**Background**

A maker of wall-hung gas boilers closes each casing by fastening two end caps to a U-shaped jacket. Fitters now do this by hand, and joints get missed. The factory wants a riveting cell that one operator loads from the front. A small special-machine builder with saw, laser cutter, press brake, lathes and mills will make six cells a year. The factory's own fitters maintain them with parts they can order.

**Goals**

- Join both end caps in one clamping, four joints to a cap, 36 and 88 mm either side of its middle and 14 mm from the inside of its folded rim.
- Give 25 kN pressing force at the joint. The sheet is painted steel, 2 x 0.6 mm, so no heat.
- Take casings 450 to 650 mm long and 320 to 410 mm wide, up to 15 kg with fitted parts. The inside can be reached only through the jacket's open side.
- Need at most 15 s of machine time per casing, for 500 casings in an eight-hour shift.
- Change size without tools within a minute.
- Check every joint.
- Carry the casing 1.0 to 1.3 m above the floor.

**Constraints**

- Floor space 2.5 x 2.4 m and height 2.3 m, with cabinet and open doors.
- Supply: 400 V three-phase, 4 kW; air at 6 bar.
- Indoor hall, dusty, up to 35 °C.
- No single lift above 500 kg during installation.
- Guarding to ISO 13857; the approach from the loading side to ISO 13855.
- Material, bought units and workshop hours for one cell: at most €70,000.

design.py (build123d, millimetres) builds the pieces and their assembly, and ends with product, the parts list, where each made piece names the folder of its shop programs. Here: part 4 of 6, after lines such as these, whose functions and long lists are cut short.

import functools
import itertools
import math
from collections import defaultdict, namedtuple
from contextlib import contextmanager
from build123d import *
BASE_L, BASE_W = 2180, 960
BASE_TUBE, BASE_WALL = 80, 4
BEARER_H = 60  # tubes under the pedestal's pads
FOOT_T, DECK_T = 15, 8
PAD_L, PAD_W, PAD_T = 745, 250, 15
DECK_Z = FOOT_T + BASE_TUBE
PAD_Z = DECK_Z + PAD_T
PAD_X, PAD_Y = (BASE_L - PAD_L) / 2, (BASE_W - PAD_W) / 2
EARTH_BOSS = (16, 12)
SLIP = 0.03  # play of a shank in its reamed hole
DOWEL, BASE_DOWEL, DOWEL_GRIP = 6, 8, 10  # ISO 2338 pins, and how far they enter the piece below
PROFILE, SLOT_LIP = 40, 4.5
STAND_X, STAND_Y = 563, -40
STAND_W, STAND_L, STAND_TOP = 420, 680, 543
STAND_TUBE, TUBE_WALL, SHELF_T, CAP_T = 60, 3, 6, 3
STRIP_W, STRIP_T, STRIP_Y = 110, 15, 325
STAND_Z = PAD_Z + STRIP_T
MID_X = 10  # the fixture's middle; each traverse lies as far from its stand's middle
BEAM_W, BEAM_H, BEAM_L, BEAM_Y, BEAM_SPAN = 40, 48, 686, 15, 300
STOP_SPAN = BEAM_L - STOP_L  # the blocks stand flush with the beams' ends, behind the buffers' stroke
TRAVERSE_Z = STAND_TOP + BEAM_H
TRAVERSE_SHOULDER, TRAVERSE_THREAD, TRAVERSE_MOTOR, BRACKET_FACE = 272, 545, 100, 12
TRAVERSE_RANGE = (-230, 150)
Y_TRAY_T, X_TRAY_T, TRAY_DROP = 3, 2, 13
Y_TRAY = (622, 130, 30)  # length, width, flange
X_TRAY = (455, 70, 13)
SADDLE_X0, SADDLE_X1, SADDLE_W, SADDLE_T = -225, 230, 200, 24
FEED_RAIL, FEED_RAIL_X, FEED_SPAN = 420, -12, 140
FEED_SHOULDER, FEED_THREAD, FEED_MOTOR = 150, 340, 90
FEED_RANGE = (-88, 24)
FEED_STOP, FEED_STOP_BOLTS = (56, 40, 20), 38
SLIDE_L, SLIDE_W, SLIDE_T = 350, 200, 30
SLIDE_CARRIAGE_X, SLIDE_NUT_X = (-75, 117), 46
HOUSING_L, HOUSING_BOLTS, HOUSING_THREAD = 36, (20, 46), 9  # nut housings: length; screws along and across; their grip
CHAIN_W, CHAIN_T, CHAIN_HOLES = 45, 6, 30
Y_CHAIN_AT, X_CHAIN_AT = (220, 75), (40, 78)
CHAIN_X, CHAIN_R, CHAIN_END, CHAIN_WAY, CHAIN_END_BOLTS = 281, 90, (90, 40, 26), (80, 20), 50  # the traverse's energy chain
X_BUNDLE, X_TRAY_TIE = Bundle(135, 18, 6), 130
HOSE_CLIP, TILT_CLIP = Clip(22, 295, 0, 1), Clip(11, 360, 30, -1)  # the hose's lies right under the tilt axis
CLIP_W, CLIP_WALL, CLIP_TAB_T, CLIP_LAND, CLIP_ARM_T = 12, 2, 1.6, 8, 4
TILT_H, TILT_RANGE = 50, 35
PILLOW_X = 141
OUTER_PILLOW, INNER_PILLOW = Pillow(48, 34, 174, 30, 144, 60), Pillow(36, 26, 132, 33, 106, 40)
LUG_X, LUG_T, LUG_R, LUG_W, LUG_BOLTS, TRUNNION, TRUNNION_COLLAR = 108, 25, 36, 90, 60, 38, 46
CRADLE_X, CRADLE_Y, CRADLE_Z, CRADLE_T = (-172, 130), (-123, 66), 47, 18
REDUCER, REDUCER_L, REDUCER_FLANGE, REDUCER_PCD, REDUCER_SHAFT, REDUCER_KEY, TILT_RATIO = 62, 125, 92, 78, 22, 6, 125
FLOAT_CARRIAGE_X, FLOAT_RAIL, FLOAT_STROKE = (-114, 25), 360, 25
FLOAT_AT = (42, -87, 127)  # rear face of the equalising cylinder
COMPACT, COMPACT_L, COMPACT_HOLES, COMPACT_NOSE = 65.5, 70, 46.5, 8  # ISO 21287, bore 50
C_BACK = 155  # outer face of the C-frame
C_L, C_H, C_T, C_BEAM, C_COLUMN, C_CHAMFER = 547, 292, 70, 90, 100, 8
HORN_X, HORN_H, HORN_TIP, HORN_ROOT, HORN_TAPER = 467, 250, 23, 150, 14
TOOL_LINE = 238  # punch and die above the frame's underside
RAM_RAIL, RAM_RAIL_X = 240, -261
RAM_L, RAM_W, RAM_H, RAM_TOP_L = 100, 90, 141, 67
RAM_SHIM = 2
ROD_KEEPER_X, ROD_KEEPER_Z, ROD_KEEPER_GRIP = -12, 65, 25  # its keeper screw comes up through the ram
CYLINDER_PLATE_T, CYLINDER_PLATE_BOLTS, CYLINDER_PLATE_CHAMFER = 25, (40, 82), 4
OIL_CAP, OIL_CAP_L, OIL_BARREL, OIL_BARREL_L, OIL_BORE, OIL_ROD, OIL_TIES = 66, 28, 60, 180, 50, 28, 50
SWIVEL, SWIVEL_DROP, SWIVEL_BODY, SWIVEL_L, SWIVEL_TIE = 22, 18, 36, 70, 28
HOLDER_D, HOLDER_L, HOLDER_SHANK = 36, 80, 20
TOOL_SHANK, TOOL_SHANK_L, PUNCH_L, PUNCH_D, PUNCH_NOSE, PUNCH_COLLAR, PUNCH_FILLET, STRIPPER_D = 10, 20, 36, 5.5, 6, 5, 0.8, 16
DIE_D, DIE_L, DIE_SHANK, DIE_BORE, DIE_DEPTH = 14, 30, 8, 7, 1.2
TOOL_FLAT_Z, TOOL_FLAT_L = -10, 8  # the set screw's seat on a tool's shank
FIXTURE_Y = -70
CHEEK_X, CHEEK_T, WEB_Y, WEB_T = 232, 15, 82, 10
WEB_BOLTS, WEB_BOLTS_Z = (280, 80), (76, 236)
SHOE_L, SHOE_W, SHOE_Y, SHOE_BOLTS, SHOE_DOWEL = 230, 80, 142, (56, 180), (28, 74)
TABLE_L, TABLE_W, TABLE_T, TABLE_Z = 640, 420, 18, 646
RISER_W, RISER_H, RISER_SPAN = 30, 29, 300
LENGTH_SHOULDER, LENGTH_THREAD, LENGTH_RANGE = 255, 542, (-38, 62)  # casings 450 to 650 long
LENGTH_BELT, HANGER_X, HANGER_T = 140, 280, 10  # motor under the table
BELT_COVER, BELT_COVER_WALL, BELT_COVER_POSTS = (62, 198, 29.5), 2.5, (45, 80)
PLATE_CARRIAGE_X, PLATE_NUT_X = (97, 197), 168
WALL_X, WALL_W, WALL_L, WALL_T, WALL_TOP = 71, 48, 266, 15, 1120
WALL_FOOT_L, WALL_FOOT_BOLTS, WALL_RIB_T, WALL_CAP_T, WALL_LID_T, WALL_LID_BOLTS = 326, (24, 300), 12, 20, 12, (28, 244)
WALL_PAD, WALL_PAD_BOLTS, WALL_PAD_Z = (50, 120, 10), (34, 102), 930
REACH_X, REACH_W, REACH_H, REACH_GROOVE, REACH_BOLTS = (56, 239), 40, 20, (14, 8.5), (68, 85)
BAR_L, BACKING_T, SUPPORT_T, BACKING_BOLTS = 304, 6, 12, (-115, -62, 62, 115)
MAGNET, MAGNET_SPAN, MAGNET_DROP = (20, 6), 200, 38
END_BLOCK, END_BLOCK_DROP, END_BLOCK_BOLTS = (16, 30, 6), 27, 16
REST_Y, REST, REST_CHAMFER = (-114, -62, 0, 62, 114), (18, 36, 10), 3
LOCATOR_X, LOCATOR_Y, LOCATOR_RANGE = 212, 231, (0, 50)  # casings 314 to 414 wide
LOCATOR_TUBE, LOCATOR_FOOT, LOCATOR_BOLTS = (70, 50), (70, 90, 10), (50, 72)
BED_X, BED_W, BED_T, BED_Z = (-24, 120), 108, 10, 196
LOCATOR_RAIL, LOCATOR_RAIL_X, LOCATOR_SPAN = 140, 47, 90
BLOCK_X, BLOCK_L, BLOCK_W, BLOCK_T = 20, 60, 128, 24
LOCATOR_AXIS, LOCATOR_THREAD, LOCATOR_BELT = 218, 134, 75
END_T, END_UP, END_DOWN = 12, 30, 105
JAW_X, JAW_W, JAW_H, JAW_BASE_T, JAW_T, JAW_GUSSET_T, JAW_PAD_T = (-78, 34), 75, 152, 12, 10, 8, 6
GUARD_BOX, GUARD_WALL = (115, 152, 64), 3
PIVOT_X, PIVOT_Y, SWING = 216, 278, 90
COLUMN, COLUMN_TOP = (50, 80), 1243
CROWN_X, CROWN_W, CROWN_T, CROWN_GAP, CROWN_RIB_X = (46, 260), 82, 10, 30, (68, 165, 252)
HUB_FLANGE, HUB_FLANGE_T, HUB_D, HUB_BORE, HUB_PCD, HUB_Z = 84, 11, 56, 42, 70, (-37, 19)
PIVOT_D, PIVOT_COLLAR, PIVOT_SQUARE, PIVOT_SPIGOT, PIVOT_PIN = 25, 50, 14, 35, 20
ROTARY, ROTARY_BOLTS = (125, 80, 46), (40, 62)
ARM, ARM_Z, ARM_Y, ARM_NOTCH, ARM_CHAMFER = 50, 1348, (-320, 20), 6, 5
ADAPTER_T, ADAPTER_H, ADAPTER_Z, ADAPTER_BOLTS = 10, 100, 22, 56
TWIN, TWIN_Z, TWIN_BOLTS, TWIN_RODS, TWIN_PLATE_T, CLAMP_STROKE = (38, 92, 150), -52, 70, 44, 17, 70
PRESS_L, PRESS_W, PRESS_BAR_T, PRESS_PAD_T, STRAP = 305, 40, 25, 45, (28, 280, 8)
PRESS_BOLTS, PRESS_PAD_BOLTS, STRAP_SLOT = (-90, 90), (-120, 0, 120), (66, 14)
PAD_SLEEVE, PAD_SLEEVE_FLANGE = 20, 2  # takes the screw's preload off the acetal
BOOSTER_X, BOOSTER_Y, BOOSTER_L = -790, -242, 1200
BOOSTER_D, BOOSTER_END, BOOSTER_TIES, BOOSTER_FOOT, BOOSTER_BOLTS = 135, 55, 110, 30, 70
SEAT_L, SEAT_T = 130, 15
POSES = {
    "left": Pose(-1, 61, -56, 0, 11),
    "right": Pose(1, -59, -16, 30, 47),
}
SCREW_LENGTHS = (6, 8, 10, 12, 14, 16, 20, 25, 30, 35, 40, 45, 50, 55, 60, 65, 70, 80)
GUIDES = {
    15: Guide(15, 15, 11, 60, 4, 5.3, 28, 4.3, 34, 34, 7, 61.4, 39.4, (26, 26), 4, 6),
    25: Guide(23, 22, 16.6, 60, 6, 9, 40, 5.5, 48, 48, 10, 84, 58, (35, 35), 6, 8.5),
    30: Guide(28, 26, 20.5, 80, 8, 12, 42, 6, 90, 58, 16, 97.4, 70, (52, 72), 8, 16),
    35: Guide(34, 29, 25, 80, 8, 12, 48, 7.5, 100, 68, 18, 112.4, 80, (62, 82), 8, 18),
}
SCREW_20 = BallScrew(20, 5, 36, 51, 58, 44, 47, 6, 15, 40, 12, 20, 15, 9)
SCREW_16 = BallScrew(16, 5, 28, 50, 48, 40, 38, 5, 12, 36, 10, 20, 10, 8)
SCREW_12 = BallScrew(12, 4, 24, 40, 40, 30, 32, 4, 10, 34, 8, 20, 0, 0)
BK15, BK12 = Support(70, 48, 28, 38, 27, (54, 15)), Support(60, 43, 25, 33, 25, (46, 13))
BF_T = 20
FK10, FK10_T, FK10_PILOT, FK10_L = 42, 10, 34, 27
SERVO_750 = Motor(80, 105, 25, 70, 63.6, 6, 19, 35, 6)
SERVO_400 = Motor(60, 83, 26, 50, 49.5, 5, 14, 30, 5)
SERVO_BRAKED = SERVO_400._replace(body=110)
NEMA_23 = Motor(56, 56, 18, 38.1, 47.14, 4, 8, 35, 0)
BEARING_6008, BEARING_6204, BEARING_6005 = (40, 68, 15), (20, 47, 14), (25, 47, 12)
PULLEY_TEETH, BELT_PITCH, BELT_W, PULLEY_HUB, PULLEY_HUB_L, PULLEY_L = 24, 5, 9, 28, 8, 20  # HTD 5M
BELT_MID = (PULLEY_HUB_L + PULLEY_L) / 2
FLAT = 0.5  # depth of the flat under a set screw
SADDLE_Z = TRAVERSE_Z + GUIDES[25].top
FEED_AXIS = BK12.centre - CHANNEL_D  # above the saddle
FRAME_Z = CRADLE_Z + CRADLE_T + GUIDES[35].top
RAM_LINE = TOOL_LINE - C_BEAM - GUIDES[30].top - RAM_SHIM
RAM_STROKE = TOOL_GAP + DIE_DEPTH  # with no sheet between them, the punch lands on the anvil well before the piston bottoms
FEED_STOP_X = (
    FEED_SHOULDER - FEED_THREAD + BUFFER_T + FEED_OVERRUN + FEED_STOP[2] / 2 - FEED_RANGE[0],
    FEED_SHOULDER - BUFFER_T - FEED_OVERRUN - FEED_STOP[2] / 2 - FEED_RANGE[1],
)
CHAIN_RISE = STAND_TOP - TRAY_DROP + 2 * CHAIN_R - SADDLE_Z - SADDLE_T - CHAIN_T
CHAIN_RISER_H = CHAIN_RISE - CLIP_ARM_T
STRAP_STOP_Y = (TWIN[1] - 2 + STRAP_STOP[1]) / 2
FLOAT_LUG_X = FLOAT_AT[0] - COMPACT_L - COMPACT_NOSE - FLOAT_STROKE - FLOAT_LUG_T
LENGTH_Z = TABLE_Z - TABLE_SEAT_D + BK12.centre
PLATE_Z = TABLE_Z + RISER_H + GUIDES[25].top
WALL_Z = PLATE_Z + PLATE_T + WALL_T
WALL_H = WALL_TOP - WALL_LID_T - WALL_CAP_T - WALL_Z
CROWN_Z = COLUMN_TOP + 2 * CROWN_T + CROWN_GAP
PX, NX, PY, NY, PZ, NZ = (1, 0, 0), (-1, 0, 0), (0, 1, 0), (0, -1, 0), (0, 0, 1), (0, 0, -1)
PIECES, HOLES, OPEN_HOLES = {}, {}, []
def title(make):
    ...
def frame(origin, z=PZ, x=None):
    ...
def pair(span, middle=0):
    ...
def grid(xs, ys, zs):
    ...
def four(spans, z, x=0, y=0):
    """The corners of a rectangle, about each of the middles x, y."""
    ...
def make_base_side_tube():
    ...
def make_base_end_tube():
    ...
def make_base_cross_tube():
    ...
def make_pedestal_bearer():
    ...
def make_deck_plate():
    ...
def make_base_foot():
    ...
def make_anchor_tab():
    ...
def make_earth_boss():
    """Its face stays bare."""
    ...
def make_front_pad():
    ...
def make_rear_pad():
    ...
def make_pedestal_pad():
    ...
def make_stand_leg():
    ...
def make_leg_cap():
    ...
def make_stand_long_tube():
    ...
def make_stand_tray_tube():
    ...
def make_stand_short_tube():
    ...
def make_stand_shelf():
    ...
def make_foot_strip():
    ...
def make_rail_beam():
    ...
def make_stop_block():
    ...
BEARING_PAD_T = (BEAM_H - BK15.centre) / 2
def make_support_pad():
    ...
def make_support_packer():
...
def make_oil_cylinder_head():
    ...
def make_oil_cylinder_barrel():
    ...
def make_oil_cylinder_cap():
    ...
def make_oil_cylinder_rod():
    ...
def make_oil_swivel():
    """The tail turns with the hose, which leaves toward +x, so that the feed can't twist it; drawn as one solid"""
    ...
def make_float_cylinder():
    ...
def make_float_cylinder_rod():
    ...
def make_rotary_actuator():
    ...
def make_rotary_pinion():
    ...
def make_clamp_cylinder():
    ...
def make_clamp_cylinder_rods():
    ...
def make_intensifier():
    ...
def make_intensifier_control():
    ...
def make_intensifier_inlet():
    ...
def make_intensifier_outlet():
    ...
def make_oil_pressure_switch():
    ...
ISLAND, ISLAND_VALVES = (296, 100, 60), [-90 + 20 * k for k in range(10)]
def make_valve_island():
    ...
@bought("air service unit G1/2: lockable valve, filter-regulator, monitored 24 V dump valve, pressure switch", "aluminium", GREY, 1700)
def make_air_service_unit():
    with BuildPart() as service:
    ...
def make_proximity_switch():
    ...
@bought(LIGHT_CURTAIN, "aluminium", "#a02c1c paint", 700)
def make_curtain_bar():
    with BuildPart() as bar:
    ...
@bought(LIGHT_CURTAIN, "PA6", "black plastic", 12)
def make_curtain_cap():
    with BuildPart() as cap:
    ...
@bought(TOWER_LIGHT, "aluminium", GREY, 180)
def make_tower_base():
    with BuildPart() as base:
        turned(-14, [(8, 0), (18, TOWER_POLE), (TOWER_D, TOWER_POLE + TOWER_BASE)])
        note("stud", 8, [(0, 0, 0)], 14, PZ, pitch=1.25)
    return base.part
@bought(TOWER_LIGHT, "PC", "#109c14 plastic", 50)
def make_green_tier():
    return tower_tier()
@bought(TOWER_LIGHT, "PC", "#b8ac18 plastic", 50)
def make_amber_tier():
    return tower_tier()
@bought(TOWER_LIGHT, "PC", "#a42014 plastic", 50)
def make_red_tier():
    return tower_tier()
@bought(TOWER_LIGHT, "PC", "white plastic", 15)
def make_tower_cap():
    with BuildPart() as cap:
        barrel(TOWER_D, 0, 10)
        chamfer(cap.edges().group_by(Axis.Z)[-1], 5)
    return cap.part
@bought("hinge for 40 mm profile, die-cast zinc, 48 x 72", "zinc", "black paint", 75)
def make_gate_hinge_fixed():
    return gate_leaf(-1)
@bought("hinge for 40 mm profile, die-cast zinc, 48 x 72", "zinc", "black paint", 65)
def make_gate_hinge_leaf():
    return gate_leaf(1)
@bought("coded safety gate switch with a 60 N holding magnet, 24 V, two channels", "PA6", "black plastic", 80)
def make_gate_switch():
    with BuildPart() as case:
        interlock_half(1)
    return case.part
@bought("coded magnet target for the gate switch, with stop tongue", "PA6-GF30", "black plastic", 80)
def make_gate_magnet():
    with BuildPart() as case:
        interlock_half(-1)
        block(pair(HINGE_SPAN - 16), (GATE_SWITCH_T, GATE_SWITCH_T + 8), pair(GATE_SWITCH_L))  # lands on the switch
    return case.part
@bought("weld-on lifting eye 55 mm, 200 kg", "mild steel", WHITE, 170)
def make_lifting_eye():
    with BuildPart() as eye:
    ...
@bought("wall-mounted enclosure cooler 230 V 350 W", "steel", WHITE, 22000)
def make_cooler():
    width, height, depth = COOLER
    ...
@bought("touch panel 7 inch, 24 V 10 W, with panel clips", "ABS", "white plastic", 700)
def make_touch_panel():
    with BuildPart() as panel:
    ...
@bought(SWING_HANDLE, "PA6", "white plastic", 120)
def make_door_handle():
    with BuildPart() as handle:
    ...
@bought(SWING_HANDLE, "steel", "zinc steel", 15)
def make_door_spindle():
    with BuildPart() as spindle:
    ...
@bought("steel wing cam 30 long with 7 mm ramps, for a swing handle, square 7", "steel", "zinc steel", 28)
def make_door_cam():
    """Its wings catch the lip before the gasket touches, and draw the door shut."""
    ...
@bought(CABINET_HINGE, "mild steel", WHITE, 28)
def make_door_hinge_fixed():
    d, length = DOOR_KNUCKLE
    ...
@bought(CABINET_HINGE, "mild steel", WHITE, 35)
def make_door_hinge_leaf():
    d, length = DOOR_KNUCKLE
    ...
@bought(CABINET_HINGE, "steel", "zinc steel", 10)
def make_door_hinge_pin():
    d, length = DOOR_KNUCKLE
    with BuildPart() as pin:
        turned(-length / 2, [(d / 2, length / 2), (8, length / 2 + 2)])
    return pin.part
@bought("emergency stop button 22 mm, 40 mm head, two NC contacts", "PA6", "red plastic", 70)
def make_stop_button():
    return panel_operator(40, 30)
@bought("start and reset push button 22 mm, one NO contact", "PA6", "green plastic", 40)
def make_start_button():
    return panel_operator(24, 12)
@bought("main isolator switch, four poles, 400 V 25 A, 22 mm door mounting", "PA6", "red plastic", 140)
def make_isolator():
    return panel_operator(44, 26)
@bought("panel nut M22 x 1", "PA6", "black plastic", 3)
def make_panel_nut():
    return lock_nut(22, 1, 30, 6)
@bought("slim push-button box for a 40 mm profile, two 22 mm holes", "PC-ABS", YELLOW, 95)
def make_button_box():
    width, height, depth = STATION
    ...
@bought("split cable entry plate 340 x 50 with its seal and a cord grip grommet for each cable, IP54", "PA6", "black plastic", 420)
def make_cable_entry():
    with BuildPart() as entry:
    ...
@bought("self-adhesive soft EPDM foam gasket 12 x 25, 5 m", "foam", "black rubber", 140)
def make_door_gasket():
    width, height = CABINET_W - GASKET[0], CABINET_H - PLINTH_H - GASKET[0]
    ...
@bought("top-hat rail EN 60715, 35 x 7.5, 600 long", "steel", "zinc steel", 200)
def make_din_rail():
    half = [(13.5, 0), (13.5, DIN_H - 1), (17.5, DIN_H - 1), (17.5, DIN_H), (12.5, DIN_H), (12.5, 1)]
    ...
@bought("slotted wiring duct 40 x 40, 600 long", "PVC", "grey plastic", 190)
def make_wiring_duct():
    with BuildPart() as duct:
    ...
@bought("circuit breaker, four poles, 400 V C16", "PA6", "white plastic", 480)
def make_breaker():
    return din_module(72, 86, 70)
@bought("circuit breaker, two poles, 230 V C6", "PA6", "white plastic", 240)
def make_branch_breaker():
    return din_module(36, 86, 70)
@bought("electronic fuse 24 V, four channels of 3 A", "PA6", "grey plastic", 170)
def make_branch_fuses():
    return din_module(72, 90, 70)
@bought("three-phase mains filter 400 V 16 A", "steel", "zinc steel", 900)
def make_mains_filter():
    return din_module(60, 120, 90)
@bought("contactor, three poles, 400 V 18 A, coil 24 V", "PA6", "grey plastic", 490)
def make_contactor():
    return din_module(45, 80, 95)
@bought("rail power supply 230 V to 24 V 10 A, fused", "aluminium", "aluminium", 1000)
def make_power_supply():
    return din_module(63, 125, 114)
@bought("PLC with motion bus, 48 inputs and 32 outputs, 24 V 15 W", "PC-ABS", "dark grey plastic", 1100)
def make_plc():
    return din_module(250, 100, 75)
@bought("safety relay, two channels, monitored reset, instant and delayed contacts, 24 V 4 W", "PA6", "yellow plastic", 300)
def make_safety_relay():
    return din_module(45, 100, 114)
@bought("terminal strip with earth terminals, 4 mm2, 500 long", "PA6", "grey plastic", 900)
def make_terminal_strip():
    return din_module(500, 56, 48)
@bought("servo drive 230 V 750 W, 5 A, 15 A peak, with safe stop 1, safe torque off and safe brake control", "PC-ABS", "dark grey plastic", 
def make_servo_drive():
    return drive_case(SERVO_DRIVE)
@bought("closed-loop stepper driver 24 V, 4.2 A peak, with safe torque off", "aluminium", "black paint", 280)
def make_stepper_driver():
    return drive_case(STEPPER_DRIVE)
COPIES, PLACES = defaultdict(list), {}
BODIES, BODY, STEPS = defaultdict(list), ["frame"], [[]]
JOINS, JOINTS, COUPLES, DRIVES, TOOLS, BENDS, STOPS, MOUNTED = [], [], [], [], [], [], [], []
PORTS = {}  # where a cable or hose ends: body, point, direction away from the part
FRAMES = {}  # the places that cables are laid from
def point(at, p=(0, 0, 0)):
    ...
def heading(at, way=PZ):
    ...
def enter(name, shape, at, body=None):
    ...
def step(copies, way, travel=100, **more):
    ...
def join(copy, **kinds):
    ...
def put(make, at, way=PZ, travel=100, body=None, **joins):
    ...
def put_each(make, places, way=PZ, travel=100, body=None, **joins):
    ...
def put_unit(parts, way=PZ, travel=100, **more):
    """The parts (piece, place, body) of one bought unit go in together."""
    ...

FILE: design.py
def screw_copy(standard, m, length, at, body=None):
    name = f"{dict(ISO4762='Cap', ISO7380='Button', ISO4026='Set')[standard]} screw M{m}x{length}"
    PIECES[name] = {"bought": f"{standard} M{m}x{length}", "finish": "blackened steel"}
    return enter(name, make_screw(standard, m, length), at, body)


def holes_of(copy, use):
    return [hole for hole in HOLES[copy.rpartition("-")[0]] if hole.use == use]


def screws(copies, use, into, standard="ISO4762", body=None, reach=None, holes=slice(None), **more):
    """Fills the holes of that use with the longest screws that go no further than into beyond them.

    All screws on the machine, set screws and the oil cylinders' rod ends too, get medium-strength thread locker.
    reach gives the move that brings a screw over its hole where it can't come straight, from its place.
    """
    fitted = defaultdict(list)
    for copy in [copies] if isinstance(copies, str) else copies:
        for hole in holes_of(copy, use)[holes]:
            length = max(n for n in SCREW_LENGTHS if n <= hole.depth - hole.sink + into)
            at = PLACES[copy] * frame(hole.at, hole.out) * Pos(0, 0, -hole.sink)
            fitted[(*heading(at), length + hole.sink + 2, reach and reach(at.position))].append(screw_copy(standard, hole.d, length, at, body))
    for (*way, travel, move), names in fitted.items():
        step(names, way, travel, **more, **({"path": [[v * travel for v in way], list(move)]} if move else {}))


def drive_pins(make, copies, through=0, **more):
    """Once a piece is clocked in and screwed down, it is reamed together with its seat and pinned."""
    for copy in copies:
        for hole in holes_of(copy, "driven pin"):
            deep = hole.depth + through + DOWEL_GRIP
            at = PLACES[copy] * frame(hole.at, hole.out) * Pos(0, 0, -deep)
            join(*put_unit([(make, at, None)], heading(at), deep + 5, **more), press=copy)


def stand_pins(copies):
    """Pins that stand out of a piece and locate the next."""
    for copy in copies:
        places = [PLACES[copy] * frame(hole.at, hole.out) * Pos(0, 0, -hole.depth) for hole in holes_of(copy, "standing pin")]
        put_each(make_dowel, places, heading(places[0]), 25, press=copy)


def set_screw(m, length, at, tip, out, body=None):
    place = at * frame(tip, out) * Pos(0, 0, length)
    step([screw_copy("ISO4026", m, length, place, body)], heading(place), 40)


@contextmanager
def on(body):
    BODY.append(body)
    yield
    BODY.pop()


@contextmanager
def group(name, way=PZ, travel=300, **more):
    STEPS.append([])
    yield
    steps = STEPS.pop()
    STEPS[-1].append({"group": name, "steps": steps})
    step(["@" + name], way, travel, **more)


def joint(name, kind, parent, child, at, way, limits=None, **more):
    limits = {"range": list(limits)} if limits else {}
    JOINTS.append({"name": name, "type": kind, "on": parent, "moves": child, "at": point(at), "axis": heading(at, way), **limits, **more})


def port(name, at, p, out, body=None):
    PORTS[name] = (body or BODY[-1], point(at, p), heading(at, out))


def thrust(torque, screw):
    """Newtons from a ball screw at 90% efficiency."""
    return round(0.9 * 2000 * math.pi * torque / screw.lead, -1)


def fit_motor(name, case, rotor, size, at, rotor_body, spin=0, into=10):
    """spin turns the case so that its plug faces the cable."""
    parts = put_unit([(case, at * Rot(0, 0, spin), None), (rotor, at, rotor_body)], heading(at, NZ), size.shaft_l + 5)
    screws(parts[0], "flange", into)
    port(name, at * Rot(0, 0, spin), motor_socket(size), NX)
    return parts


def fit_belt_motor(name, case, rotor, size, at, rotor_body, thick, make_nut):
    """Bolted through the slots of a plate of that thickness."""
    parts = fit_motor(name, case, rotor, size, at, rotor_body, 90, thick + 7)
    put_each(make_nut, [at * Pos(p) for p in four((size.holes,) * 2, thick)], heading(at), 10)
    return parts


def fit_switch(name, tip, seat):
    """A proximity switch that stands out of its plate by seat, locked by a nut."""
    put(make_proximity_switch, tip, heading(tip), 40)
    put(make_switch_nut, tip * Pos(0, 0, -seat), heading(tip), seat + 2)
    port(name, tip, (0, 0, -30), NZ)


def fit_tie(make, at, carrier):
    tie = enter(title(make), make(), at)
    STEPS[-1].append({"put": [tie], "in_place": "tied"})
    join(tie, tie=carrier)


def fit_earth(name, stud):
    seat = PLACES[stud] * Pos(0, 0, EARTH_BOSS[1])
    screws(put(make_ring_terminal, seat, heading(seat), 20), "boss", 9)
    port(name, seat, (24, 0, 2.8), PX)


def fit_pulley(make, at, tip, way, body):
    wheel = put(make, at, way, 30, body)
    set_screw(5, 6, at, (0, tip, PULLEY_HUB_L / 2), PY, body)
    return wheel


def fit_belt(make, at):
    belt = enter(title(make), make(), at)
    STEPS[-1].append({"put": [belt], "in_place": "wound"})
    return belt


ScrewSet = namedtuple("ScrewSet", "size thread shaft nut housing support fixed fixed_race floating floating_race lock")
TRAVERSE_SET = ScrewSet(
    SCREW_20, TRAVERSE_THREAD, make_traverse_ball_screw, make_traverse_ball_nut, make_traverse_nut_housing,
    BK15, make_bk15_housing, make_bk15_race, make_bf15_housing, make_bf15_race, make_lock_nut_15,
)
FEED_SET = ScrewSet(
    SCREW_16, FEED_THREAD, make_feed_ball_screw, make_feed_ball_nut, make_feed_nut_housing,
    BK12, make_bk12_housing, make_bk12_race, make_bf12_housing, make_bf12_race, make_lock_nut_12,
)
LENGTH_SET = FEED_SET._replace(thread=LENGTH_THREAD, shaft=make_length_ball_screw, nut=make_length_ball_nut, housing=make_length_nut_housing)


def fit_ball_screw(axis, kit, at, nuts, buffers=()):
    """A screw with its nuts (place, body), their housings, and both bearing units with their buffers; it turns as the axis moves."""
    name, ahead, back, clear = f"{axis} screw", heading(at), heading(at, NZ), kit.thread + 100
    near, far = at * Pos(0, 0, -kit.support.thick), at * Pos(0, 0, kit.thread)
    with group(name):
        shaft, *fitted = put_unit([(kit.shaft, at, name), *[(kit.nut, *nut) for nut in nuts]])
        for nut, (place, body) in zip(fitted, nuts):
            put(kit.housing, place, heading(place), clear, body)
            screws(nut, "housing", 11, body=body)
        rings = [put(make, *end) for make, end in zip(buffers, ((at, back), (far * Rot(180, 0, 0), ahead)))]
        fixed, _ = put_unit([(kit.fixed, near, None), (kit.fixed_race, near, name)], back)
        put(kit.lock, near * Rot(180, 0, 0), back, body=name)
        floating, race = put_unit([(kit.floating, far, None), (kit.floating_race, far, name)], ahead)
        join(race, press=shaft)  # a light fit and a circlip
        for ring, unit in zip(rings, (fixed, floating)):
            join(ring, glue=unit)
    joint(name, "hinge", BODY[-1], name, at, PZ)
    COUPLES.append({"follows": name, "drive": axis, "ratio": 360 / kit.size.lead, "between": [shaft, fitted[0]], "unit": True})
    return [fixed, floating], shaft, fitted


def fit_coupling(make, screw, at, body):
    place = at * Pos(0, 0, -screw.journal_l)
    put(make, place, heading(at, NZ), body=body)
    set_screw(5, 10, place, (0, screw.end / 2 - FLAT, -8), PY, body)


def build_base():
    """It is levelled on shims under its six feet before the stands are clocked in."""
    x, y, z = (BASE_L - BASE_TUBE) / 2, (BASE_W - BASE_TUBE) / 2, FOOT_T + BASE_TUBE / 2
    with group("base"):  # MAG fillet welds
        cross = put(make_base_cross_tube, frame((0, 0, z), NY))
        sides = put_each(make_base_side_tube, [Rot(0, 0, a) * frame((0, -y, z), PX) for a in (0, 180)], weld=cross)
        ends = put_each(make_base_end_tube, [Rot(0, 0, a) * frame((0, -x, z), PX) for a in (-90, 90)], weld=sides)
        for sign, end in zip((-1, 1), ends):
            bearer = put(make_pedestal_bearer, frame((MID_X + sign * CHEEK_X, 0, DECK_Z - DECK_T - BEARER_H / 2), NY), weld=sides)
            deck = put(make_deck_plate, Pos(sign * x / 2, 0, DECK_Z - DECK_T), weld=[cross, bearer, end, *sides])
            put(make_pedestal_pad, Pos(MID_X + sign * CHEEK_X, FIXTURE_Y + SHOE_Y, DECK_Z), weld=deck)
            for make, pad_y, side in zip((make_front_pad, make_rear_pad), pair(2 * PAD_Y), sides):
                put(make, Pos(PAD_X, pad_y, DECK_Z) if sign > 0 else Pos(-PAD_X, pad_y, PAD_Z) * Rot(0, 180, 0), weld=[side, end, deck])
        stud = put(make_earth_boss, Pos(PAD_X - PAD_L / 2 - 60, PAD_Y - 80, DECK_Z) * Rot(0, 0, 90), weld=deck)
        for foot_y, side in zip((-y, y), sides):
            feet = put_each(make_base_foot, [Pos(p) for p in grid((-x, 0, x), foot_y, 0)], NZ, weld=side)
            MOUNTED.extend(feet)
        MOUNTED.extend(put(make_anchor_tab, PLACES[foot] * Pos(0, BASE_TUBE / 2, 0), PY, weld=foot) for foot in feet[1:])
    fit_earth("base earth", stud)


FIXTURE = Pos(MID_X, FIXTURE_Y, 0)


def outward(sign):
    return Rot(0, 0, 90 - 90 * sign)


def build_pedestal():
    rear = FIXTURE * frame((0, WEB_Y, STAND_Z), PY, NX)
    island = rear * Pos(0, WEB_BOLTS_Z[1], WEB_T)
    with group("pedestal", travel=700):
        web = put(make_pedestal_web, rear)
        cheeks = [put(make_pedestal_cheek, FIXTURE * frame((s * CHEEK_X - CHEEK_T / 2, 0, STAND_Z), PX), (s, 0, 0), weld=web) for s in (-1, 1)]
        shoes = [put(make_pedestal_shoe, FIXTURE * Pos(x, SHOE_Y, PAD_Z), NZ, weld=cheek) for x, cheek in zip(pair(2 * CHEEK_X), cheeks)]
        table = put(make_table, FIXTURE * Pos(0, 0, TABLE_Z - TABLE_T), weld=[web, *cheeks])
        put_each(make_rail_riser, [FIXTURE * Pos(0, y, TABLE_Z) for y in pair(RISER_SPAN)], weld=table)
        screws(put(make_valve_island, island, PY), "web", 10)
        build_length_drive(table)
    screws(shoes, "base", 14, reach=lambda p: (0, math.copysign(600, p.Y - FIXTURE_Y - WEB_Y), 0))
    drive_pins(make_base_dowel, shoes, path=[[0, 0, 50], [0, 600, 0]])

    FRAMES["island"] = island
    port("valve island", island, (ISLAND[0] / 2, 0, 12), PX)
    port("island supply", island, (25 - ISLAND[0] / 2, -ISLAND[1] / 2, 14), NY)


def build_length_drive(table):
    screws(put_each(make_long_rail, [FIXTURE * Pos(0, y, TABLE_Z + RISER_H) for y in pair(RISER_SPAN)]), "seat", 12)
    halves = {f"{side} fixture": FIXTURE * outward(POSES[side].sign) for side in ("right", "left")}
    for body, half in halves.items():
        for x in PLATE_CARRIAGE_X:
            put_each(make_carriage_25, [half * Pos(x, y, TABLE_Z + RISER_H) for y in pair(RISER_SPAN)], heading(half, PX), 300, body)
    axis = FIXTURE * frame((LENGTH_SHOULDER, 0, LENGTH_Z), NX, NY)
    nuts = [(half * frame((PLATE_NUT_X - HOUSING_L / 2, 0, LENGTH_Z), PX), body) for body, half in halves.items()]
    units, shaft, fitted = fit_ball_screw("length", LENGTH_SET, axis, nuts)
    screws(units, "seat", 9)

    hanger = FIXTURE * frame((HANGER_X, 0, LENGTH_Z - LENGTH_BELT), PX)
    put(make_motor_hanger, hanger, PX)
    screws(table, "hanger", 13)
    motor = fit_belt_motor("length motor", make_feed_motor, make_feed_rotor, SERVO_400, hanger, "length rotor", HANGER_T, make_flange_nut_5)
    upper = FIXTURE * frame((LENGTH_SHOULDER + SCREW_16.journal_l, 0, LENGTH_Z), PX)
    wheels = [
        fit_pulley(make_pulley_14, upper * Pos(0, -LENGTH_BELT, 0), SERVO_400.shaft / 2, PX, "length rotor"),
        fit_pulley(make_pulley_10, upper, SCREW_16.end / 2 - FLAT, PX, "length screw"),
    ]
    belt = fit_belt(make_length_belt, upper * Pos(0, 0, BELT_MID))
    screws(put(make_length_belt_cover, hanger * frame((0, 0, HANGER_T + BELT_COVER[2]), NZ, NX), PX), "hanger", 8)
    for body, half in halves.items():
        with on(body):
            slide = put(make_fixture_plate, half * Pos(0, 0, PLATE_Z))
            screws(slide, "carriages", 8)
            screws(slide, "nut", HOUSING_THREAD)

    joint("length", "slide", "frame", "right fixture", nuts[0][0], PZ, LENGTH_RANGE)
    joint("left length", "slide", "frame", "left fixture", nuts[1][0], PZ, LENGTH_RANGE)
    joint("length rotor", "hinge", "frame", "length rotor", hanger, NZ)
    COUPLES.append({"follows": "left length", "drive": "length screw", "ratio": SCREW_16.lead / 360, "between": [fitted[1], shaft], "unit": True})
    COUPLES.append({"follows": "length rotor", "drive": "length screw", "between": wheels, "belt": belt})
    DRIVES.append({"joint": "length", "by": motor, "rated": thrust(1.27, SCREW_16), "peak": thrust(3.8, SCREW_16), "speed": 50})


def build_stand(side, pose):
    at = Pos(pose.sign * STAND_X, STAND_Y, 0)
    x, y = (STAND_W - STAND_TUBE) / 2, (STAND_L - STAND_TUBE) / 2
    corners = list(itertools.product((-1, 1), repeat=2))
    supports = (TRAVERSE_SHOULDER + BK15.thick / 2, TRAVERSE_SHOULDER - TRAVERSE_THREAD - (BF_T - BK15.bolts[1]) / 2)
    with group(f"{side} stand", travel=700):
        legs = dict(zip(corners, put_each(make_stand_leg, [at * Pos(i * x, j * y, (STAND_Z + STAND_TOP - CAP_T) / 2) * Rot(0, 0, 180) for i, j in corners])))
        for (i, j), leg in legs.items():
            put(make_leg_cap, at * Pos(i * x, j * y, STAND_TOP - CAP_T), weld=leg)
        for top in (STAND_Z + STAND_TUBE, STAND_TOP):
            z, longs, shorts = top - STAND_TUBE / 2, [], []
            for s in (-1, 1):
                make = make_stand_tray_tube if (top, s) == (STAND_TOP, pose.sign) else make_stand_long_tube
                longs.append(put(make, at * outward(s) * frame((x, 0, z), NY), (s, 0, 0), weld=[legs[s, -1], legs[s, 1]]))
                shorts.append(put(make_stand_short_tube, at * frame((0, s * y, z), PX), (0, s, 0), weld=[legs[-1, s], legs[1, s]]))
            shelf = put(make_stand_shelf, at * Pos(0, 0, top - SHELF_T), travel=400, weld=longs + shorts)
            if top < STAND_TOP:
                foot = BOOSTER_X + (BOOSTER_L + pose.sign * (BOOSTER_L + BOOSTER_FOOT)) / 2
                put(make_intensifier_seat, Pos(foot, BOOSTER_Y, top) * outward(-pose.sign), travel=400, weld=longs[0])
        beams = [at * Pos(beam_x, BEAM_Y, STAND_TOP) * Rot(0, 0, 90) for beam_x in pair(BEAM_SPAN, MID_X)]
        put_each(make_rail_beam, beams, weld=shorts)
        put_each(make_support_pad, [at * Pos(MID_X, pad_y, STAND_TOP) for pad_y in supports], weld=shelf)
        put(make_motor_pad, at * Pos(MID_X, TRAVERSE_SHOULDER + TRAVERSE_MOTOR - TRAVERSE_BRACKET_L / 2, STAND_TOP), weld=shorts[1])
        strips = [put(make_foot_strip, at * outward(s) * Pos(0, STRIP_Y, PAD_Z), NZ, weld=[legs[-1, s], legs[1, s]]) for s in (-1, 1)]
    screws(strips, "base", 14)
    drive_pins(make_base_dowel, strips)

    tray = at * frame((pose.sign * (STAND_W + Y_TRAY[1]) / 2, -Y_TRAY_SHIFT, STAND_TOP - TRAY_DROP), NZ, (0, -pose.sign, 0))
    screws(put(make_traverse_tray, tray, (pose.sign, 0, 0)), side, 8, "ISO7380")
    anchor = frame(point(tray, (0, Y_TRAY_CHAIN[side], 0)), PZ, NX)
    screws(put(make_chain_end, anchor), "seat", Y_TRAY_T + 6, "ISO7380")
    put_each(make_flange_nut_5, [anchor * frame((x, 0, -Y_TRAY_T), NZ) for x in pair(CHAIN_END_BOLTS)], NZ)
    rails = [beam * Pos(0, 0, BEAM_H) for beam in beams]
    screws(put_each(make_long_rail, rails), "seat", 12)
    for car_y in pair(FEED_SPAN, pose.traverse - STAND_Y - BEAM_Y):
        put_each(make_carriage_25, [rail * Pos(car_y, 0, 0) for rail in rails], PY, 550, f"{side} saddle")
    screws(put_each(make_stop_block, [rail * Pos(end, 0, 0) for rail, end in zip(rails, pair(STOP_SPAN))]), "beam", 11)

    name, axis = f"{side} traverse", at * frame((MID_X, TRAVERSE_SHOULDER, TRAVERSE_Z), NY)
    nut = axis * Pos(0, 0, TRAVERSE_SHOULDER + STAND_Y - pose.traverse - HOUSING_L / 2)
    put_each(make_support_packer, [at * Pos(MID_X, pad_y, STAND_TOP + BEARING_PAD_T) for pad_y in supports])
    screws(fit_ball_screw(name, TRAVERSE_SET, axis, [(nut, f"{side} saddle")], (make_rear_buffer, make_front_buffer))[0], "seat", 19)
    fit_coupling(make_traverse_coupling, SCREW_20, axis, f"{name} screw")
    face = axis * Pos(0, 0, -TRAVERSE_MOTOR)
    screws(put(make_traverse_motor_bracket, face, PY), "pad", 9)
    motor = fit_motor(f"{name} motor", make_traverse_motor, make_traverse_rotor, SERVO_750, face, f"{name} screw", 90, 12)
    joint(name, "slide", "frame", f"{side} saddle", nut, NZ, [end - pose.traverse for end in TRAVERSE_RANGE])
    DRIVES.append({"joint": name, "by": motor, "rated": thrust(2.4, SCREW_20), "peak": thrust(7.2, SCREW_20), "speed": 250})


BOOSTER = Pos(BOOSTER_X, BOOSTER_Y, STAND_Z + STAND_TUBE + SEAT_T + BOOSTER_D / 2)


def build_intensifier():
    makes = (make_intensifier, make_intensifier_control, make_intensifier_inlet, make_intensifier_outlet, make_oil_pressure_switch)
    unit = put_unit([(make, BOOSTER, None) for make in makes], path=[[0, 0, 5], [-1600, 0, 0]])
    screws(unit[0], "seats", 14, reach=lambda p: (math.copysign(700, p.X), 0, 0))
    x, z = BOOSTER_L - BOOSTER_END, BOOSTER_D / 2
    for side, along in zip(POSES, (20, 50)):
        port(f"{side} oil outlet", BOOSTER, (x + along, 84, z + 40), PY)
    port("intensifier air", BOOSTER, (BOOSTER_END / 2, z, z + 30), PY)
    port("intensifier", BOOSTER, (270, 58, 120), PY)
    port("outlet feed", BOOSTER, (380, 50, z + 6), PX)
    port("outlet valves", BOOSTER, (x, 50, z + 6), NX)
    port("safety valves", BOOSTER, (x + 110, 64, z + 40), PX)
    port("oil pressure switch", BOOSTER, (x + 35, -43, z + 36), NY)
    port("switch input", BOOSTER, (x + 70, 0, z + 36), PX)


def build_saddle(side, pose):
    at = Pos(pose.sign * STAND_X + MID_X, pose.traverse, SADDLE_Z) * outward(pose.sign)
    top, front, name = at * Pos(0, 0, SADDLE_T), -pose.sign, f"{side} feed"
    with on(f"{side} saddle"):
        saddle = put(make_saddle, at, travel=150)
        screws(saddle, "carriages", 8)
        screws(saddle, "nut", HOUSING_THREAD)
        tray = top * frame(((SADDLE_X0 + SADDLE_X1) / 2, front * (SADDLE_W + X_TRAY[1]) / 2, 0), NZ, (front, 0, 0))
        shelf = put(make_feed_tray, tray)
        screws(shelf, "saddle", 8, "ISO7380")
        fit_tie(make_feed_tray_tie, tray * frame((front * X_TRAY_TIE, 0, 0), NX), shelf)
        screws(put_each(make_feed_rail, [top * Pos(FEED_RAIL_X, y, 0) for y in pair(FEED_SPAN)]), "seat", 12)
        for x in SLIDE_CARRIAGE_X:
            put_each(make_carriage_25, [top * Pos(pose.feed + x, y, 0) for y in pair(FEED_SPAN)], heading(at, PX), 450, f"{side} slide")
        axis = top * frame((FEED_SHOULDER, 0, FEED_AXIS), NX, NY)
        nut = axis * Pos(0, 0, FEED_SHOULDER - pose.feed - SLIDE_NUT_X - HOUSING_L / 2)
        screws(fit_ball_screw(name, FEED_SET, axis, [(nut, f"{side} slide")], (make_buffer, make_buffer))[0], "seat", 9)
        fit_coupling(make_feed_coupling, SCREW_16, axis, f"{name} screw")
        face = axis * Pos(0, 0, -FEED_MOTOR)
        screws(put(make_feed_motor_bracket, face, heading(at, PX)), "saddle", 11)
        motor = fit_motor(f"{name} motor", make_feed_motor, make_feed_rotor, SERVO_400, face, f"{name} screw", 90 - 90 * pose.sign)
        riser = top * frame((CHAIN_X, front * Y_CHAIN_AT[1], CHAIN_T), PZ, (front, 0, 0))
        with group(f"{side} chain arm"):
            arm = put(make_traverse_cable_arm, top * Pos(Y_CHAIN_AT[0], front * Y_CHAIN_AT[1], 0))
            put(make_chain_riser, riser)
            screws(arm, "riser", 10, "ISO7380")
            seat = frame((0, 0, CHAIN_RISER_H), PZ, NX) if pose.sign > 0 else frame((0, 0, CHAIN_RISE), NZ)  # turned over on the left
            put(make_clip_arm, riser * seat)
            screws(put(make_chain_end, riser * Pos(0, 0, CHAIN_RISE)), "seat", CLIP_ARM_T + 10, "ISO7380")
        screws(arm, "root", 10, "ISO7380")
    slide_at = top * Pos(pose.feed, 0, GUIDES[25].top)
    with on(f"{side} slide"):
        with group(f"{side} slide"):
            slide = put(make_feed_slide, slide_at)
            stops = [top * frame((pose.feed + x - FEED_STOP[2] / 2, 0, FEED_AXIS), PX) for x in FEED_STOP_X]
            screws(put_each(make_feed_stop, stops, NZ), "slide", 15)
            stand_pins([slide])
        screws(slide, "carriages", 8)
        screws(slide, "nut", HOUSING_THREAD)
        arm = put(make_feed_cable_arm, slide_at * Pos(X_CHAIN_AT[0], front * X_CHAIN_AT[1], SLIDE_T) * Rot(0, 0, 90 * front))
        screws(arm, "root", 10, "ISO7380")
        fit_tie(make_feed_arm_tie, slide_at * frame((X_CHAIN_AT[0], front * X_BUNDLE.middle, SLIDE_T + CHAIN_T), PX), arm)
    joint(name, "slide", f"{side} saddle", f"{side} slide", nut, NZ, [end - pose.feed for end in FEED_RANGE])
    DRIVES.append({"joint": name, "by": motor, "rated": thrust(1.27, SCREW_16), "peak": thrust(3.8, SCREW_16), "speed": 250})
    FRAMES[f"{side} saddle"] = top
    return slide_at * Pos(0, 0, SLIDE_T + TILT_H)


def fit_clips(side, pose):
    """They are closed round their leads once the reducer has passed, and before the tilt motor covers their screws."""
    saddle = f"{side} saddle"
    with on(saddle):
        for make, clip in ((make_hose_clip, HOSE_CLIP), (make_tilt_cable_clip, TILT_CLIP)):
            seat = FRAMES[saddle] * Pos(clip.x, pose.sign * clip.behind, CHAIN_T + CHAIN_RISE)
            screws(put(make, seat, heading(seat, PX)), "arm", CLIP_ARM_T + 1, "ISO7380")
            FRAMES[f"{side} {title(make).lower()}"] = seat * Pos(0, 0, CLIP_WALL + clip.d / 2)


def build_tilt(side, pose, level):
    name, slide, cradle = f"{side} tilt", f"{side} slide", f"{side} cradle"
    at, lugs = level * Rot(-pose.sign * pose.tilt, 0, 0), []
    ends = (
        (1, make_drive_trunnion, make_bearing_6008_outer, make_bearing_6008_inner, make_outer_pillow_block),
        (-1, make_idle_trunnion, make_bearing_6204_outer, make_bearing_6204_inner, make_inner_pillow_block),
    )
    for s, make_trunnion, make_outer, make_inner, make_pillow in ends:
        lug, seat = at * outward(s) * frame((LUG_X, 0, 0), PX), level * outward(s) * frame((PILLOW_X, 0, 0), PX)
        with on(cradle), group(f"{side} {title(make_pillow).lower()}"):
            trunnion = put(make_trunnion, lug)
            if s > 0:
                put(make_parallel_key, lug * frame((TRUNNION / 2 - KEY_SEAT, 0, LUG_T / 2), PX, PZ), heading(lug, PX))
            lugs.append(put(make_cradle_lug, lug, heading(lug, NZ), press=trunnion))
            outer, inner = put_unit([(make_outer, seat, slide), (make_inner, seat, cradle)], heading(seat))
            join(inner, press=trunnion)
            pillow = put(make_pillow, seat, heading(seat), body=slide, press=outer)
        screws(pillow, "slide", 21, body=slide)
    flange = frame((PILLOW_X + OUTER_PILLOW.thick, 0, 0), PX)
    with on(slide):
        parts = [(make_reducer_housing, level * flange, slide), (make_reducer_output, at * flange, cradle), (make_reducer_input, level * flange, f"{name} rotor")]
        housing, output, sun = put_unit(parts, heading(at, PX), 300)
        screws(housing, "flange", 13)
        fit_clips(side, pose)
        face = level * flange * frame((0, 0, REDUCER_L), NZ)
        motor = fit_motor(f"{name} motor", make_tilt_motor, make_tilt_rotor, SERVO_BRAKED, face, f"{name} rotor", 90)
    with on(cradle):
        set_screw(5, 8, PLACES[lugs[0]], (-REDUCER_SHAFT / 2 - 0.4 * REDUCER_KEY, 0, KEY_SCREW_Z), NX)
        stand_pins(lugs)
        screws(put(make_cradle, at * Pos(0, 0, CRADLE_Z), heading(at)), "lugs", 16)
        screws(put_each(make_carriage_35, [at * frame((x, 0, FRAME_Z), NZ) for x in FLOAT_CARRIAGE_X], heading(at)), "flange", 17)
    rearward = (-pose.sign, 0, 0)
    joint(name, "hinge", slide, cradle, level, rearward, pair(2 * TILT_RANGE, -pose.tilt))
    joint(f"{name} rotor", "hinge", slide, f"{name} rotor", face, (0, 0, pose.sign))
    COUPLES.append({"follows": f"{name} rotor", "drive": name, "ratio": TILT_RATIO, "between": [sun, output], "unit": True})
    # The head's weight asks 80 N m at full tilt, speeding up 25 more; the brake holds 160. The drive limits the motor to 2.5 N m.
    DRIVES.append({"joint": name, "by": motor, "rated": round(0.9 * 1.27 * TILT_RATIO), "peak": round(0.9 * 2.5 * TILT_RATIO), "speed": 60, "brake": True})
    FRAMES[slide], FRAMES[cradle] = level, at
    return at

def build_head(side, at):
    cradle, yoke, ram = f"{side} cradle", f"{side} C-frame", f"{side} ram"
    out, inward, across, up = heading(at, PX), heading(at, NX), heading(at, PY), heading(at)
    corner = at * Pos(C_BACK, 0, FRAME_Z)
    block_at = at * Pos(0, 0, FRAME_Z + TOOL_LINE - RAM_LINE)
    back = corner * frame((0, 0, TOOL_LINE), PX)
    mouth = back * Pos(0, 0, CYLINDER_PLATE_T)
    with on(yoke), group(f"{side} head", out, 600):
        put(make_c_frame, corner * frame((0, 0, 0), NY))
        screws(put(make_float_rail, corner * frame((-FLOAT_RAIL / 2, 0, 0), NZ), heading(at, NZ)), "seat", 15)
        anvil = corner * frame((-HORN_X, 0, TOOL_LINE), PX)
        die = put(make_die, anvil, out, 60)
        set_screw(5, 8, anvil, (0, flat_level(DIE_SHANK), TOOL_FLAT_Z), PY)
        with group(ram, up):
            with on(ram):
                slide = put(make_ram_block, block_at)
                put(make_rod_end, block_at * frame((0, 0, RAM_LINE), PX), out)
                screws(slide, "keeper", ROD_KEEPER_GRIP)
                put(make_ram_shim, block_at * Pos(-RAM_L / 2, 0, -RAM_SHIM), heading(at, NZ))
                screws(put(make_carriage_30, block_at * Pos(-RAM_L / 2, 0, -RAM_SHIM - GUIDES[30].top), heading(at, NZ)), "flange", 15)
            rail, riding = put(make_ram_rail, corner * Pos(RAM_RAIL_X, 0, C_BEAM), out, 260), list(BODIES[ram])
        # A mandrel from the ram's bore to the die's seat centres the rail while its screws are tightened from above.
        for holes, shift in ((slice(2), 5), (slice(2, 3), -40)):  # the ram is pushed off each hole
            screws(rail, "seat", 17, holes=holes, aside={copy: [v * shift for v in out] for copy in riding})
        with on(ram):
            holder = block_at * frame((-RAM_TOP_L, 0, RAM_LINE), NX, NY)
            put(make_punch_holder, holder, inward, 40)
            for s in (1, -1):
                set_screw(8, 12, holder, (s * (HOLDER_SHANK - SLIP) / 2, 0, -12), (s, 0, 0))
            nose = holder * Pos(0, 0, HOLDER_L)
            punch = put(make_punch, nose, inward, 40)
            set_screw(6, 10, nose, (0, -flat_level(TOOL_SHANK), TOOL_FLAT_Z), NY)
            BENDS.append([put(make_stripper, nose, inward, 40, press=punch), die])
        with group(f"{side} oil cylinder", out):
            shell = [(make, mouth, yoke) for make in (make_oil_cylinder_barrel, make_oil_cylinder_head, make_oil_cylinder_cap)]
            jacket, *_, rod = put_unit([*shell, (make_oil_cylinder_rod, mouth, ram)])
            flange = put(make_cylinder_plate, back, inward, 250)
            screws(flange, "cylinder", 15)
        screws(flange, "frame", 19, reach=lambda p: tuple(math.copysign(100, (p - back.position).dot(Vector(across))) * v for v in across))
        lug = put(make_float_lug, at * frame((FLOAT_LUG_X, -C_T / 2, FRAME_Z), PX), heading(at, NY))
        screws(lug, "frame", 16)
    foot, nose_in = at * frame(FLOAT_AT, PX), at * frame(FLOAT_AT, NX, NY)
    with on(cradle):
        with group(f"{side} equaliser", heading(at, NY), 100):
            bracket = put(make_float_bracket, foot)
            equaliser = put_unit([(make_float_cylinder, nose_in, cradle), (make_float_cylinder_rod, nose_in, yoke)], inward)
            screws(bracket, "cylinder", 14)
        screws(bracket, "cradle", 15)
    screws(lug, "rod", 15, body=yoke)

    rear = POSES[side].sign
    swivel = mouth * frame(OIL_PORT_AT, NY, (rear, 0, 0))
    with on(yoke):
        elbow = put(make_oil_swivel, swivel, heading(swivel), 20)
        fit_tie(make_swivel_tie, swivel * frame((SWIVEL_TIE, -rear * SWIVEL / 2, SWIVEL_DROP), PX, (0, 0, rear)), elbow)
    port(f"{side} oil", swivel, (SWIVEL_L, 0, SWIVEL_DROP), PX, yoke)
    port(f"{side} return air", mouth, (0, -OIL_CAP / 2 - 6, OIL_CAP_L / 2 + 7), PZ, yoke)
    port(f"{side} stroke sensor", mouth, (0, -OIL_BARREL / 2, OIL_L - OIL_CAP_L - 6), NY, yoke)
    for end, z in (("out", 8), ("switches", COMPACT_L / 2), ("in", COMPACT_L - 8)):
        port(f"{side} float {end}", nose_in, (COMPACT / 2, 0, z), PX, cradle)
    joint(f"{side} float", "slide", cradle, yoke, at * Pos(0, 0, FRAME_Z), PX, (0, FLOAT_STROKE))
    joint(f"{side} stroke", "slide", yoke, ram, holder, PZ, (0, RAM_STROKE))
    STOPS.append({"joint": f"{side} stroke", "at": RAM_STROKE, "between": [punch, die]})
    DRIVES.append({"joint": f"{side} float", "by": equaliser, "rated": 110, "peak": 140, "speed": 100})  # at 0.8 bar
    DRIVES.append({"joint": f"{side} stroke", "by": [jacket, rod], "rated": 25000, "peak": 29000, "speed": 200})  # 127 and 150 bar
    TOOLS.append({"on": punch, "at": point(nose, (0, 0, PUNCH_L)), "payload_kg": 0.5})  # heavier tooling; the fixture bears the work


def build_wall(side, pose):
    at = FIXTURE * outward(pose.sign)
    wall = at * Pos(WALL_X, 0, 0)
    with group(f"{side} wall", travel=600):
        foot = put(make_wall_foot, wall * Pos(0, 0, WALL_Z - WALL_T))
        web = put(make_wall_web, wall * frame((WALL_W / 2 - WALL_T, 0, WALL_Z), PX), weld=foot)
        ribs = put_each(make_wall_rib, [wall * Pos(-WALL_T / 2, y, WALL_Z) for y in pair(WALL_L - WALL_RIB_T)], weld=[foot, web])
        put(make_wall_shelf, wall * Pos(-WALL_T / 2, 0, WALL_PAD_Z - 10), heading(at, NX), weld=[web, *ribs])
        put(make_wall_cap, wall * Pos(0, 0, WALL_Z + WALL_H), weld=[web, *ribs])
        for rib, y, out in zip(ribs, pair(WALL_L), (NY, PY)):
            put(make_wall_pad, wall * frame((0, y, WALL_PAD_Z), out), heading(at, out), weld=rib)
    screws(foot, "plate", 14)
    drive_pins(make_dowel, [foot])
    screws(put(make_wall_top, wall * Pos(0, 0, WALL_TOP - WALL_LID_T)), "wall", 11)
    end = at * frame((REACH_X[1], 0, WALL_TOP + REACH_H), PX)
    with group(f"{side} reach"):
        bar = put(make_reach_bar, at * frame((REACH_X[0], 0, WALL_TOP + REACH_H / 2), PX))
        put(make_backing_plate, end, heading(at, PX), weld=bar)
    screws(bar, "wall", WALL_LID_T + 12)
    drive_pins(make_long_dowel, [bar], WALL_LID_T)
    screws(put(make_right_support_bar if pose.sign > 0 else make_left_support_bar, end * Pos(0, 0, BACKING_T), travel=150), "backing", BACKING_T + 0.5)
    screws(put_each(make_rest_block, [at * Pos(REACH_X[1] + BACKING_T, y, WALL_TOP + REACH_H - REST[2]) for y in REST_Y]), "bar", 7)
    face = end * Pos(0, 0, BACKING_T + SUPPORT_T)
    put_each(make_pot_magnet, [face * Pos(y, -MAGNET_DROP, 0) for y in pair(MAGNET_SPAN)], heading(face), 15)
    screws(put_each(make_end_block, [face * Pos(y, -END_BLOCK_DROP, 0) for y in pair(BAR_L - END_BLOCK[0])], heading(face), 15), "bar", 9, "ISO7380")
    fit_switch(f"{side} part sensor", end * Pos(0, -SENSOR_DROP, BACKING_T + REST[0] - 1), REST[0] - 1 - SUPPORT_T)


def build_locator(name, at, drawn_back):
    half, jaw, FRAMES[name] = BODY[-1], f"{name} jaw", at
    out, inward, x = heading(at, PX), heading(at, NX), BLOCK_X + drawn_back
    end = at * frame((BED_X[1], 0, LOCATOR_AXIS), PX)
    axis = at * frame((BED_X[1] - FK10_T, 0, LOCATOR_AXIS), NX, NY)
    nut_at = at * frame((x - BLOCK_L / 2, 0, LOCATOR_AXIS), PX)
    with group(f"{name} column", travel=500):
        foot = put(make_locator_foot, at)
        column = put(make_locator_column, at * Pos(0, 0, (LOCATOR_FOOT[2] + BED_Z - BED_T) / 2) * Rot(0, 0, 90), weld=foot)
        put(make_locator_bed, at * Pos(0, 0, BED_Z - BED_T), weld=column)
    screws(foot, "plate", 13)
    drive_pins(make_dowel, [foot])
    screws(put_each(make_locator_rail, [at * Pos(LOCATOR_RAIL_X, y, BED_Z) for y in pair(LOCATOR_SPAN)]), "seat", 10)
    put_each(make_carriage_15, [at * Pos(x, y, BED_Z) for y in pair(LOCATOR_SPAN)], out, 150, jaw)
    with group(f"{name} drive", out, 200):
        plate_copy = put(make_locator_end_plate, end)
        unit = end * Pos(0, 0, -FK10_T)
        screws(put_unit([(make_fk10_housing, unit, half), (make_fk10_race, unit, f"{name} screw")], inward)[0], "seat", 11)
        face = end * Pos(0, -LOCATOR_BELT, 0)
        motor = fit_belt_motor(f"{name} motor", make_stepper_motor, make_stepper_rotor, NEMA_23, face, f"{name} rotor", END_T, make_flange_nut_4)
        with group(f"{name} screw", inward, 150):
            shaft, nut = put_unit([(make_locator_ball_screw, axis, f"{name} screw"), (make_locator_ball_nut, nut_at, jaw)])
            slide = put(make_locator_block, nut_at, out, 200, jaw)
            screws(nut, "housing", 11, body=jaw)
            with on(f"{name} screw"):
                screws(put(make_stop_washer, axis * Pos(0, 0, LOCATOR_THREAD), inward), "screw", 11)
        put(make_lock_nut_10, unit * Pos(0, 0, FK10_L), out, body=f"{name} screw")
        upper = axis * Pos(0, 0, -SCREW_12.journal_l - SCREW_12.end_l)
        belt_at = upper * Pos(0, 0, BELT_MID)
        wheels = [
            fit_pulley(make_pulley_8, belt_at * frame((0, -LOCATOR_BELT, BELT_MID), NZ, NX), NEMA_23.shaft / 2 - FLAT, out, f"{name} rotor"),
            fit_pulley(make_pulley_8, upper, SCREW_12.end / 2 - FLAT, out, f"{name} screw"),
        ]
        belt = fit_belt(make_locator_belt, belt_at)
    screws(plate_copy, "bed", 13)
    top = at * Pos(x, 0, LOCATOR_AXIS + BLOCK_RISE + BLOCK_T)
    upright_at = top * frame((JAW_X[0], 0, JAW_H / 2), NX, NY)
    with on(jaw):
        screws(slide, "carriages", 5.5)
        with group(jaw):
            base = put(make_locator_base, top)
            upright = put(make_locator_upright, upright_at, inward, weld=base)
            gussets = [top * frame((JAW_X[0], y, JAW_BASE_T), NY) for y in pair(JAW_W - JAW_GUSSET_T, JAW_GUSSET_T / 2)]
            put_each(make_locator_gusset, gussets, travel=160, weld=[base, upright])
            screws(put(make_locator_pad, upright_at * Pos(0, 0, JAW_T), inward), "upright", 9, "ISO7380")
        screws(base, "block", 11)
    screws(put(make_belt_guard, end * frame((0, 0, GUARD_BOX[2] - GUARD_LAP), NZ, NX), out), "plate", 7, "ISO7380")

    joint(name, "slide", half, jaw, nut_at, PZ, [limit - drawn_back for limit in LOCATOR_RANGE])
    joint(f"{name} screw", "hinge", half, f"{name} screw", axis, PZ)
    joint(f"{name} rotor", "hinge", half, f"{name} rotor", face, NZ)
    COUPLES.append({"follows": f"{name} screw", "drive": name, "ratio": 360 / SCREW_12.lead, "between": [shaft, nut], "unit": True})
    COUPLES.append({"follows": f"{name} rotor", "drive": f"{name} screw", "between": wheels, "belt": belt})
    # The driver limits the torque, to spare sheet and fingers.
    DRIVES.append({"joint": name, "by": motor, "rated": thrust(0.1, SCREW_12), "peak": thrust(0.1, SCREW_12), "speed": 40})


def build_clamp(side, pose):
    half, arm, bar, s = BODY[-1], f"{side} arm", f"{side} pressure bar", pose.sign
    centre = FIXTURE * Pos(s * PIVOT_X, PIVOT_Y, 0)
    at = centre * outward(s)
    under, inside, crown = at * Pos(0, 0, COLUMN_TOP), at * Pos(-PIVOT_X, 0, COLUMN_TOP + CROWN_T), at * Pos(0, 0, CROWN_Z)
    with group(f"{side} clamp column", travel=500):
        flange = put(make_column_flange, FIXTURE * frame((s * WALL_X, STUB_Y - WALL_PAD[2], WALL_PAD_Z), PY))
        stub = put(make_column_stub, FIXTURE * frame((s * WALL_X, (STUB_Y + PIVOT_Y - COLUMN[1] / 2) / 2, WALL_PAD_Z), NY), PY, weld=flange)
        column = put(make_clamp_column, at * Pos(WALL_X - PIVOT_X, 0, (COLUMN_Z + COLUMN_TOP) / 2), PY, weld=stub)
        lower = put(make_lower_crown_plate, under, weld=column)
        put(make_column_gusset, under * frame((WALL_X + COLUMN[0] / 2 - PIVOT_X, CROWN_T / 2, 0), NY), NZ, 400, weld=[column, lower])
        ribs = put_each(make_crown_rib, [inside * Pos(x, 0, 0) for x in CROWN_RIB_X], weld=lower)
        web = put(make_crown_web, inside * Pos(sum(CROWN_RIB_X[:2]) / 2, 0, 0), weld=lower)
        put(make_upper_crown_plate, crown * Pos(0, 0, -CROWN_T), weld=[web, *ribs])
    screws(flange, "wall", 9, reach=lambda p: (-s * 100, 0, 0) if p.Z < WALL_PAD_Z else (0, 0, 600))
    for z in (WALL_PAD_Z + 90, COLUMN_TOP - 90):
        fit_tie(make_column_tie, FIXTURE * Pos(s * WALL_X, PIVOT_Y + COLUMN[1] / 2, z), column)
    with group(f"{side} pivot"):
        housing = put(make_pivot_housing, crown)
        for z, way in ((HUB_Z[0], NZ), (HUB_Z[1] - BEARING_6005[2], PZ)):
            outer, _ = put_unit([(make_bearing_6005_outer, crown * Pos(0, 0, z), half), (make_bearing_6005_inner, crown * Pos(0, 0, z), arm)], way)
            join(outer, press=housing)
        put(make_pivot_shaft, crown, body=arm)
        put(make_lock_nut_25, crown * frame((0, 0, HUB_Z[0]), NZ), NZ, body=arm)
    screws(housing, "crown", 10)
    actuator = put_unit([(make_rotary_actuator, under, half), (make_rotary_pinion, under, arm)], NZ, 20)
    screws(actuator[0], "crown", 10)
    root = centre * Pos(0, 0, ARM_Z)
    cylinder_at = root * Pos(s * (ARM_NOTCH + ADAPTER_T + TWIN[0] / 2), -PIVOT_Y, TWIN_Z) * outward(s)
    with on(arm):
        beam = put(make_right_clamp_arm if s > 0 else make_left_clamp_arm, root)
        put(make_cross_pin, root * frame((-ARM / 2, 0, PIVOT_PIN), PX), (s, 0, 0), press=beam)
        screws(put(make_cylinder_adapter, root * frame((s * ARM_NOTCH, -PIVOT_Y, ADAPTER_Z), (s, 0, 0), (0, s, 0)), (s, 0, 0)), "arm", 13)
        with group(bar, (s, 0, 0)):
            cylinder = put_unit([(make_clamp_cylinder, cylinder_at, arm), (make_clamp_cylinder_rods, cylinder_at, bar)])
            with on(bar):
                strap_at = cylinder_at * Pos(0, 0, -1 - TWIN_PLATE_T - STRAP[2])
                with group(f"{side} strap", NZ, 100):
                    strap = put(make_slotted_strap, strap_at)
                    screws(put(make_strap_stop, strap_at * Pos(0, s * STRAP_STOP_Y, STRAP[2])), "strap", 7)
                screws(strap, "cylinder", 11.5)
                put(make_pressure_bar, strap_at * Pos(0, 0, -PRESS_BAR_T), NZ)
                screws(strap, "bar", 12, "ISO7380")
                put(make_pressure_pad, strap_at * Pos(0, 0, -PRESS_BAR_T - PRESS_PAD_T), NZ)
                screws(put_each(make_pad_sleeve, [strap_at * Pos(0, y, -PRESS_BAR_T - PAD_SLEEVE) for y in PRESS_PAD_BOLTS], NZ), "bar", 13)
        screws(cylinder[0], "adapter", 9)

    for end, y, z in zip(("out", "switches", "in"), (24, 0, -24), (TWIN[2] - 18, 90, 50)):
        port(f"{side} swing {end}", under, (ROTARY[0] / 2, s * y, -ROTARY[2] / 2), PX)
        port(f"{side} clamp {end}", cylinder_at, (0, s * TWIN[1] / 2, z), (0, s, 0), arm)
    joint(f"{side} swing", "hinge", half, arm, crown, (0, 0, s), (0, SWING))
    joint(f"{side} clamp", "slide", arm, bar, cylinder_at, NZ, (0, CLAMP_STROKE))
    DRIVES.append({"joint": f"{side} swing", "by": actuator, "rated": 5, "peak": 5.5, "speed": 90})
    DRIVES.append({"joint": f"{side} clamp", "by": cylinder, "rated": 480, "peak": 480, "speed": 200})  # at 3 bar


def guard_bar(make, at, way, travel):
    """A profile with a button screw in each end; the heads slide along the slots of its neighbours."""
    length = make().bounding_box().size.Z
    with group(f"{title(make).lower()} {len(COPIES[title(make)]) + 1}", way, travel):
        bar = put(make, at)
        for z, out in zip(pair(length + 2 * SLOT_LIP), (NZ, PZ)):
            step([screw_copy("ISO7380", 8, 20, at * frame((0, 0, z), out))], heading(at, out), 25)
    return bar
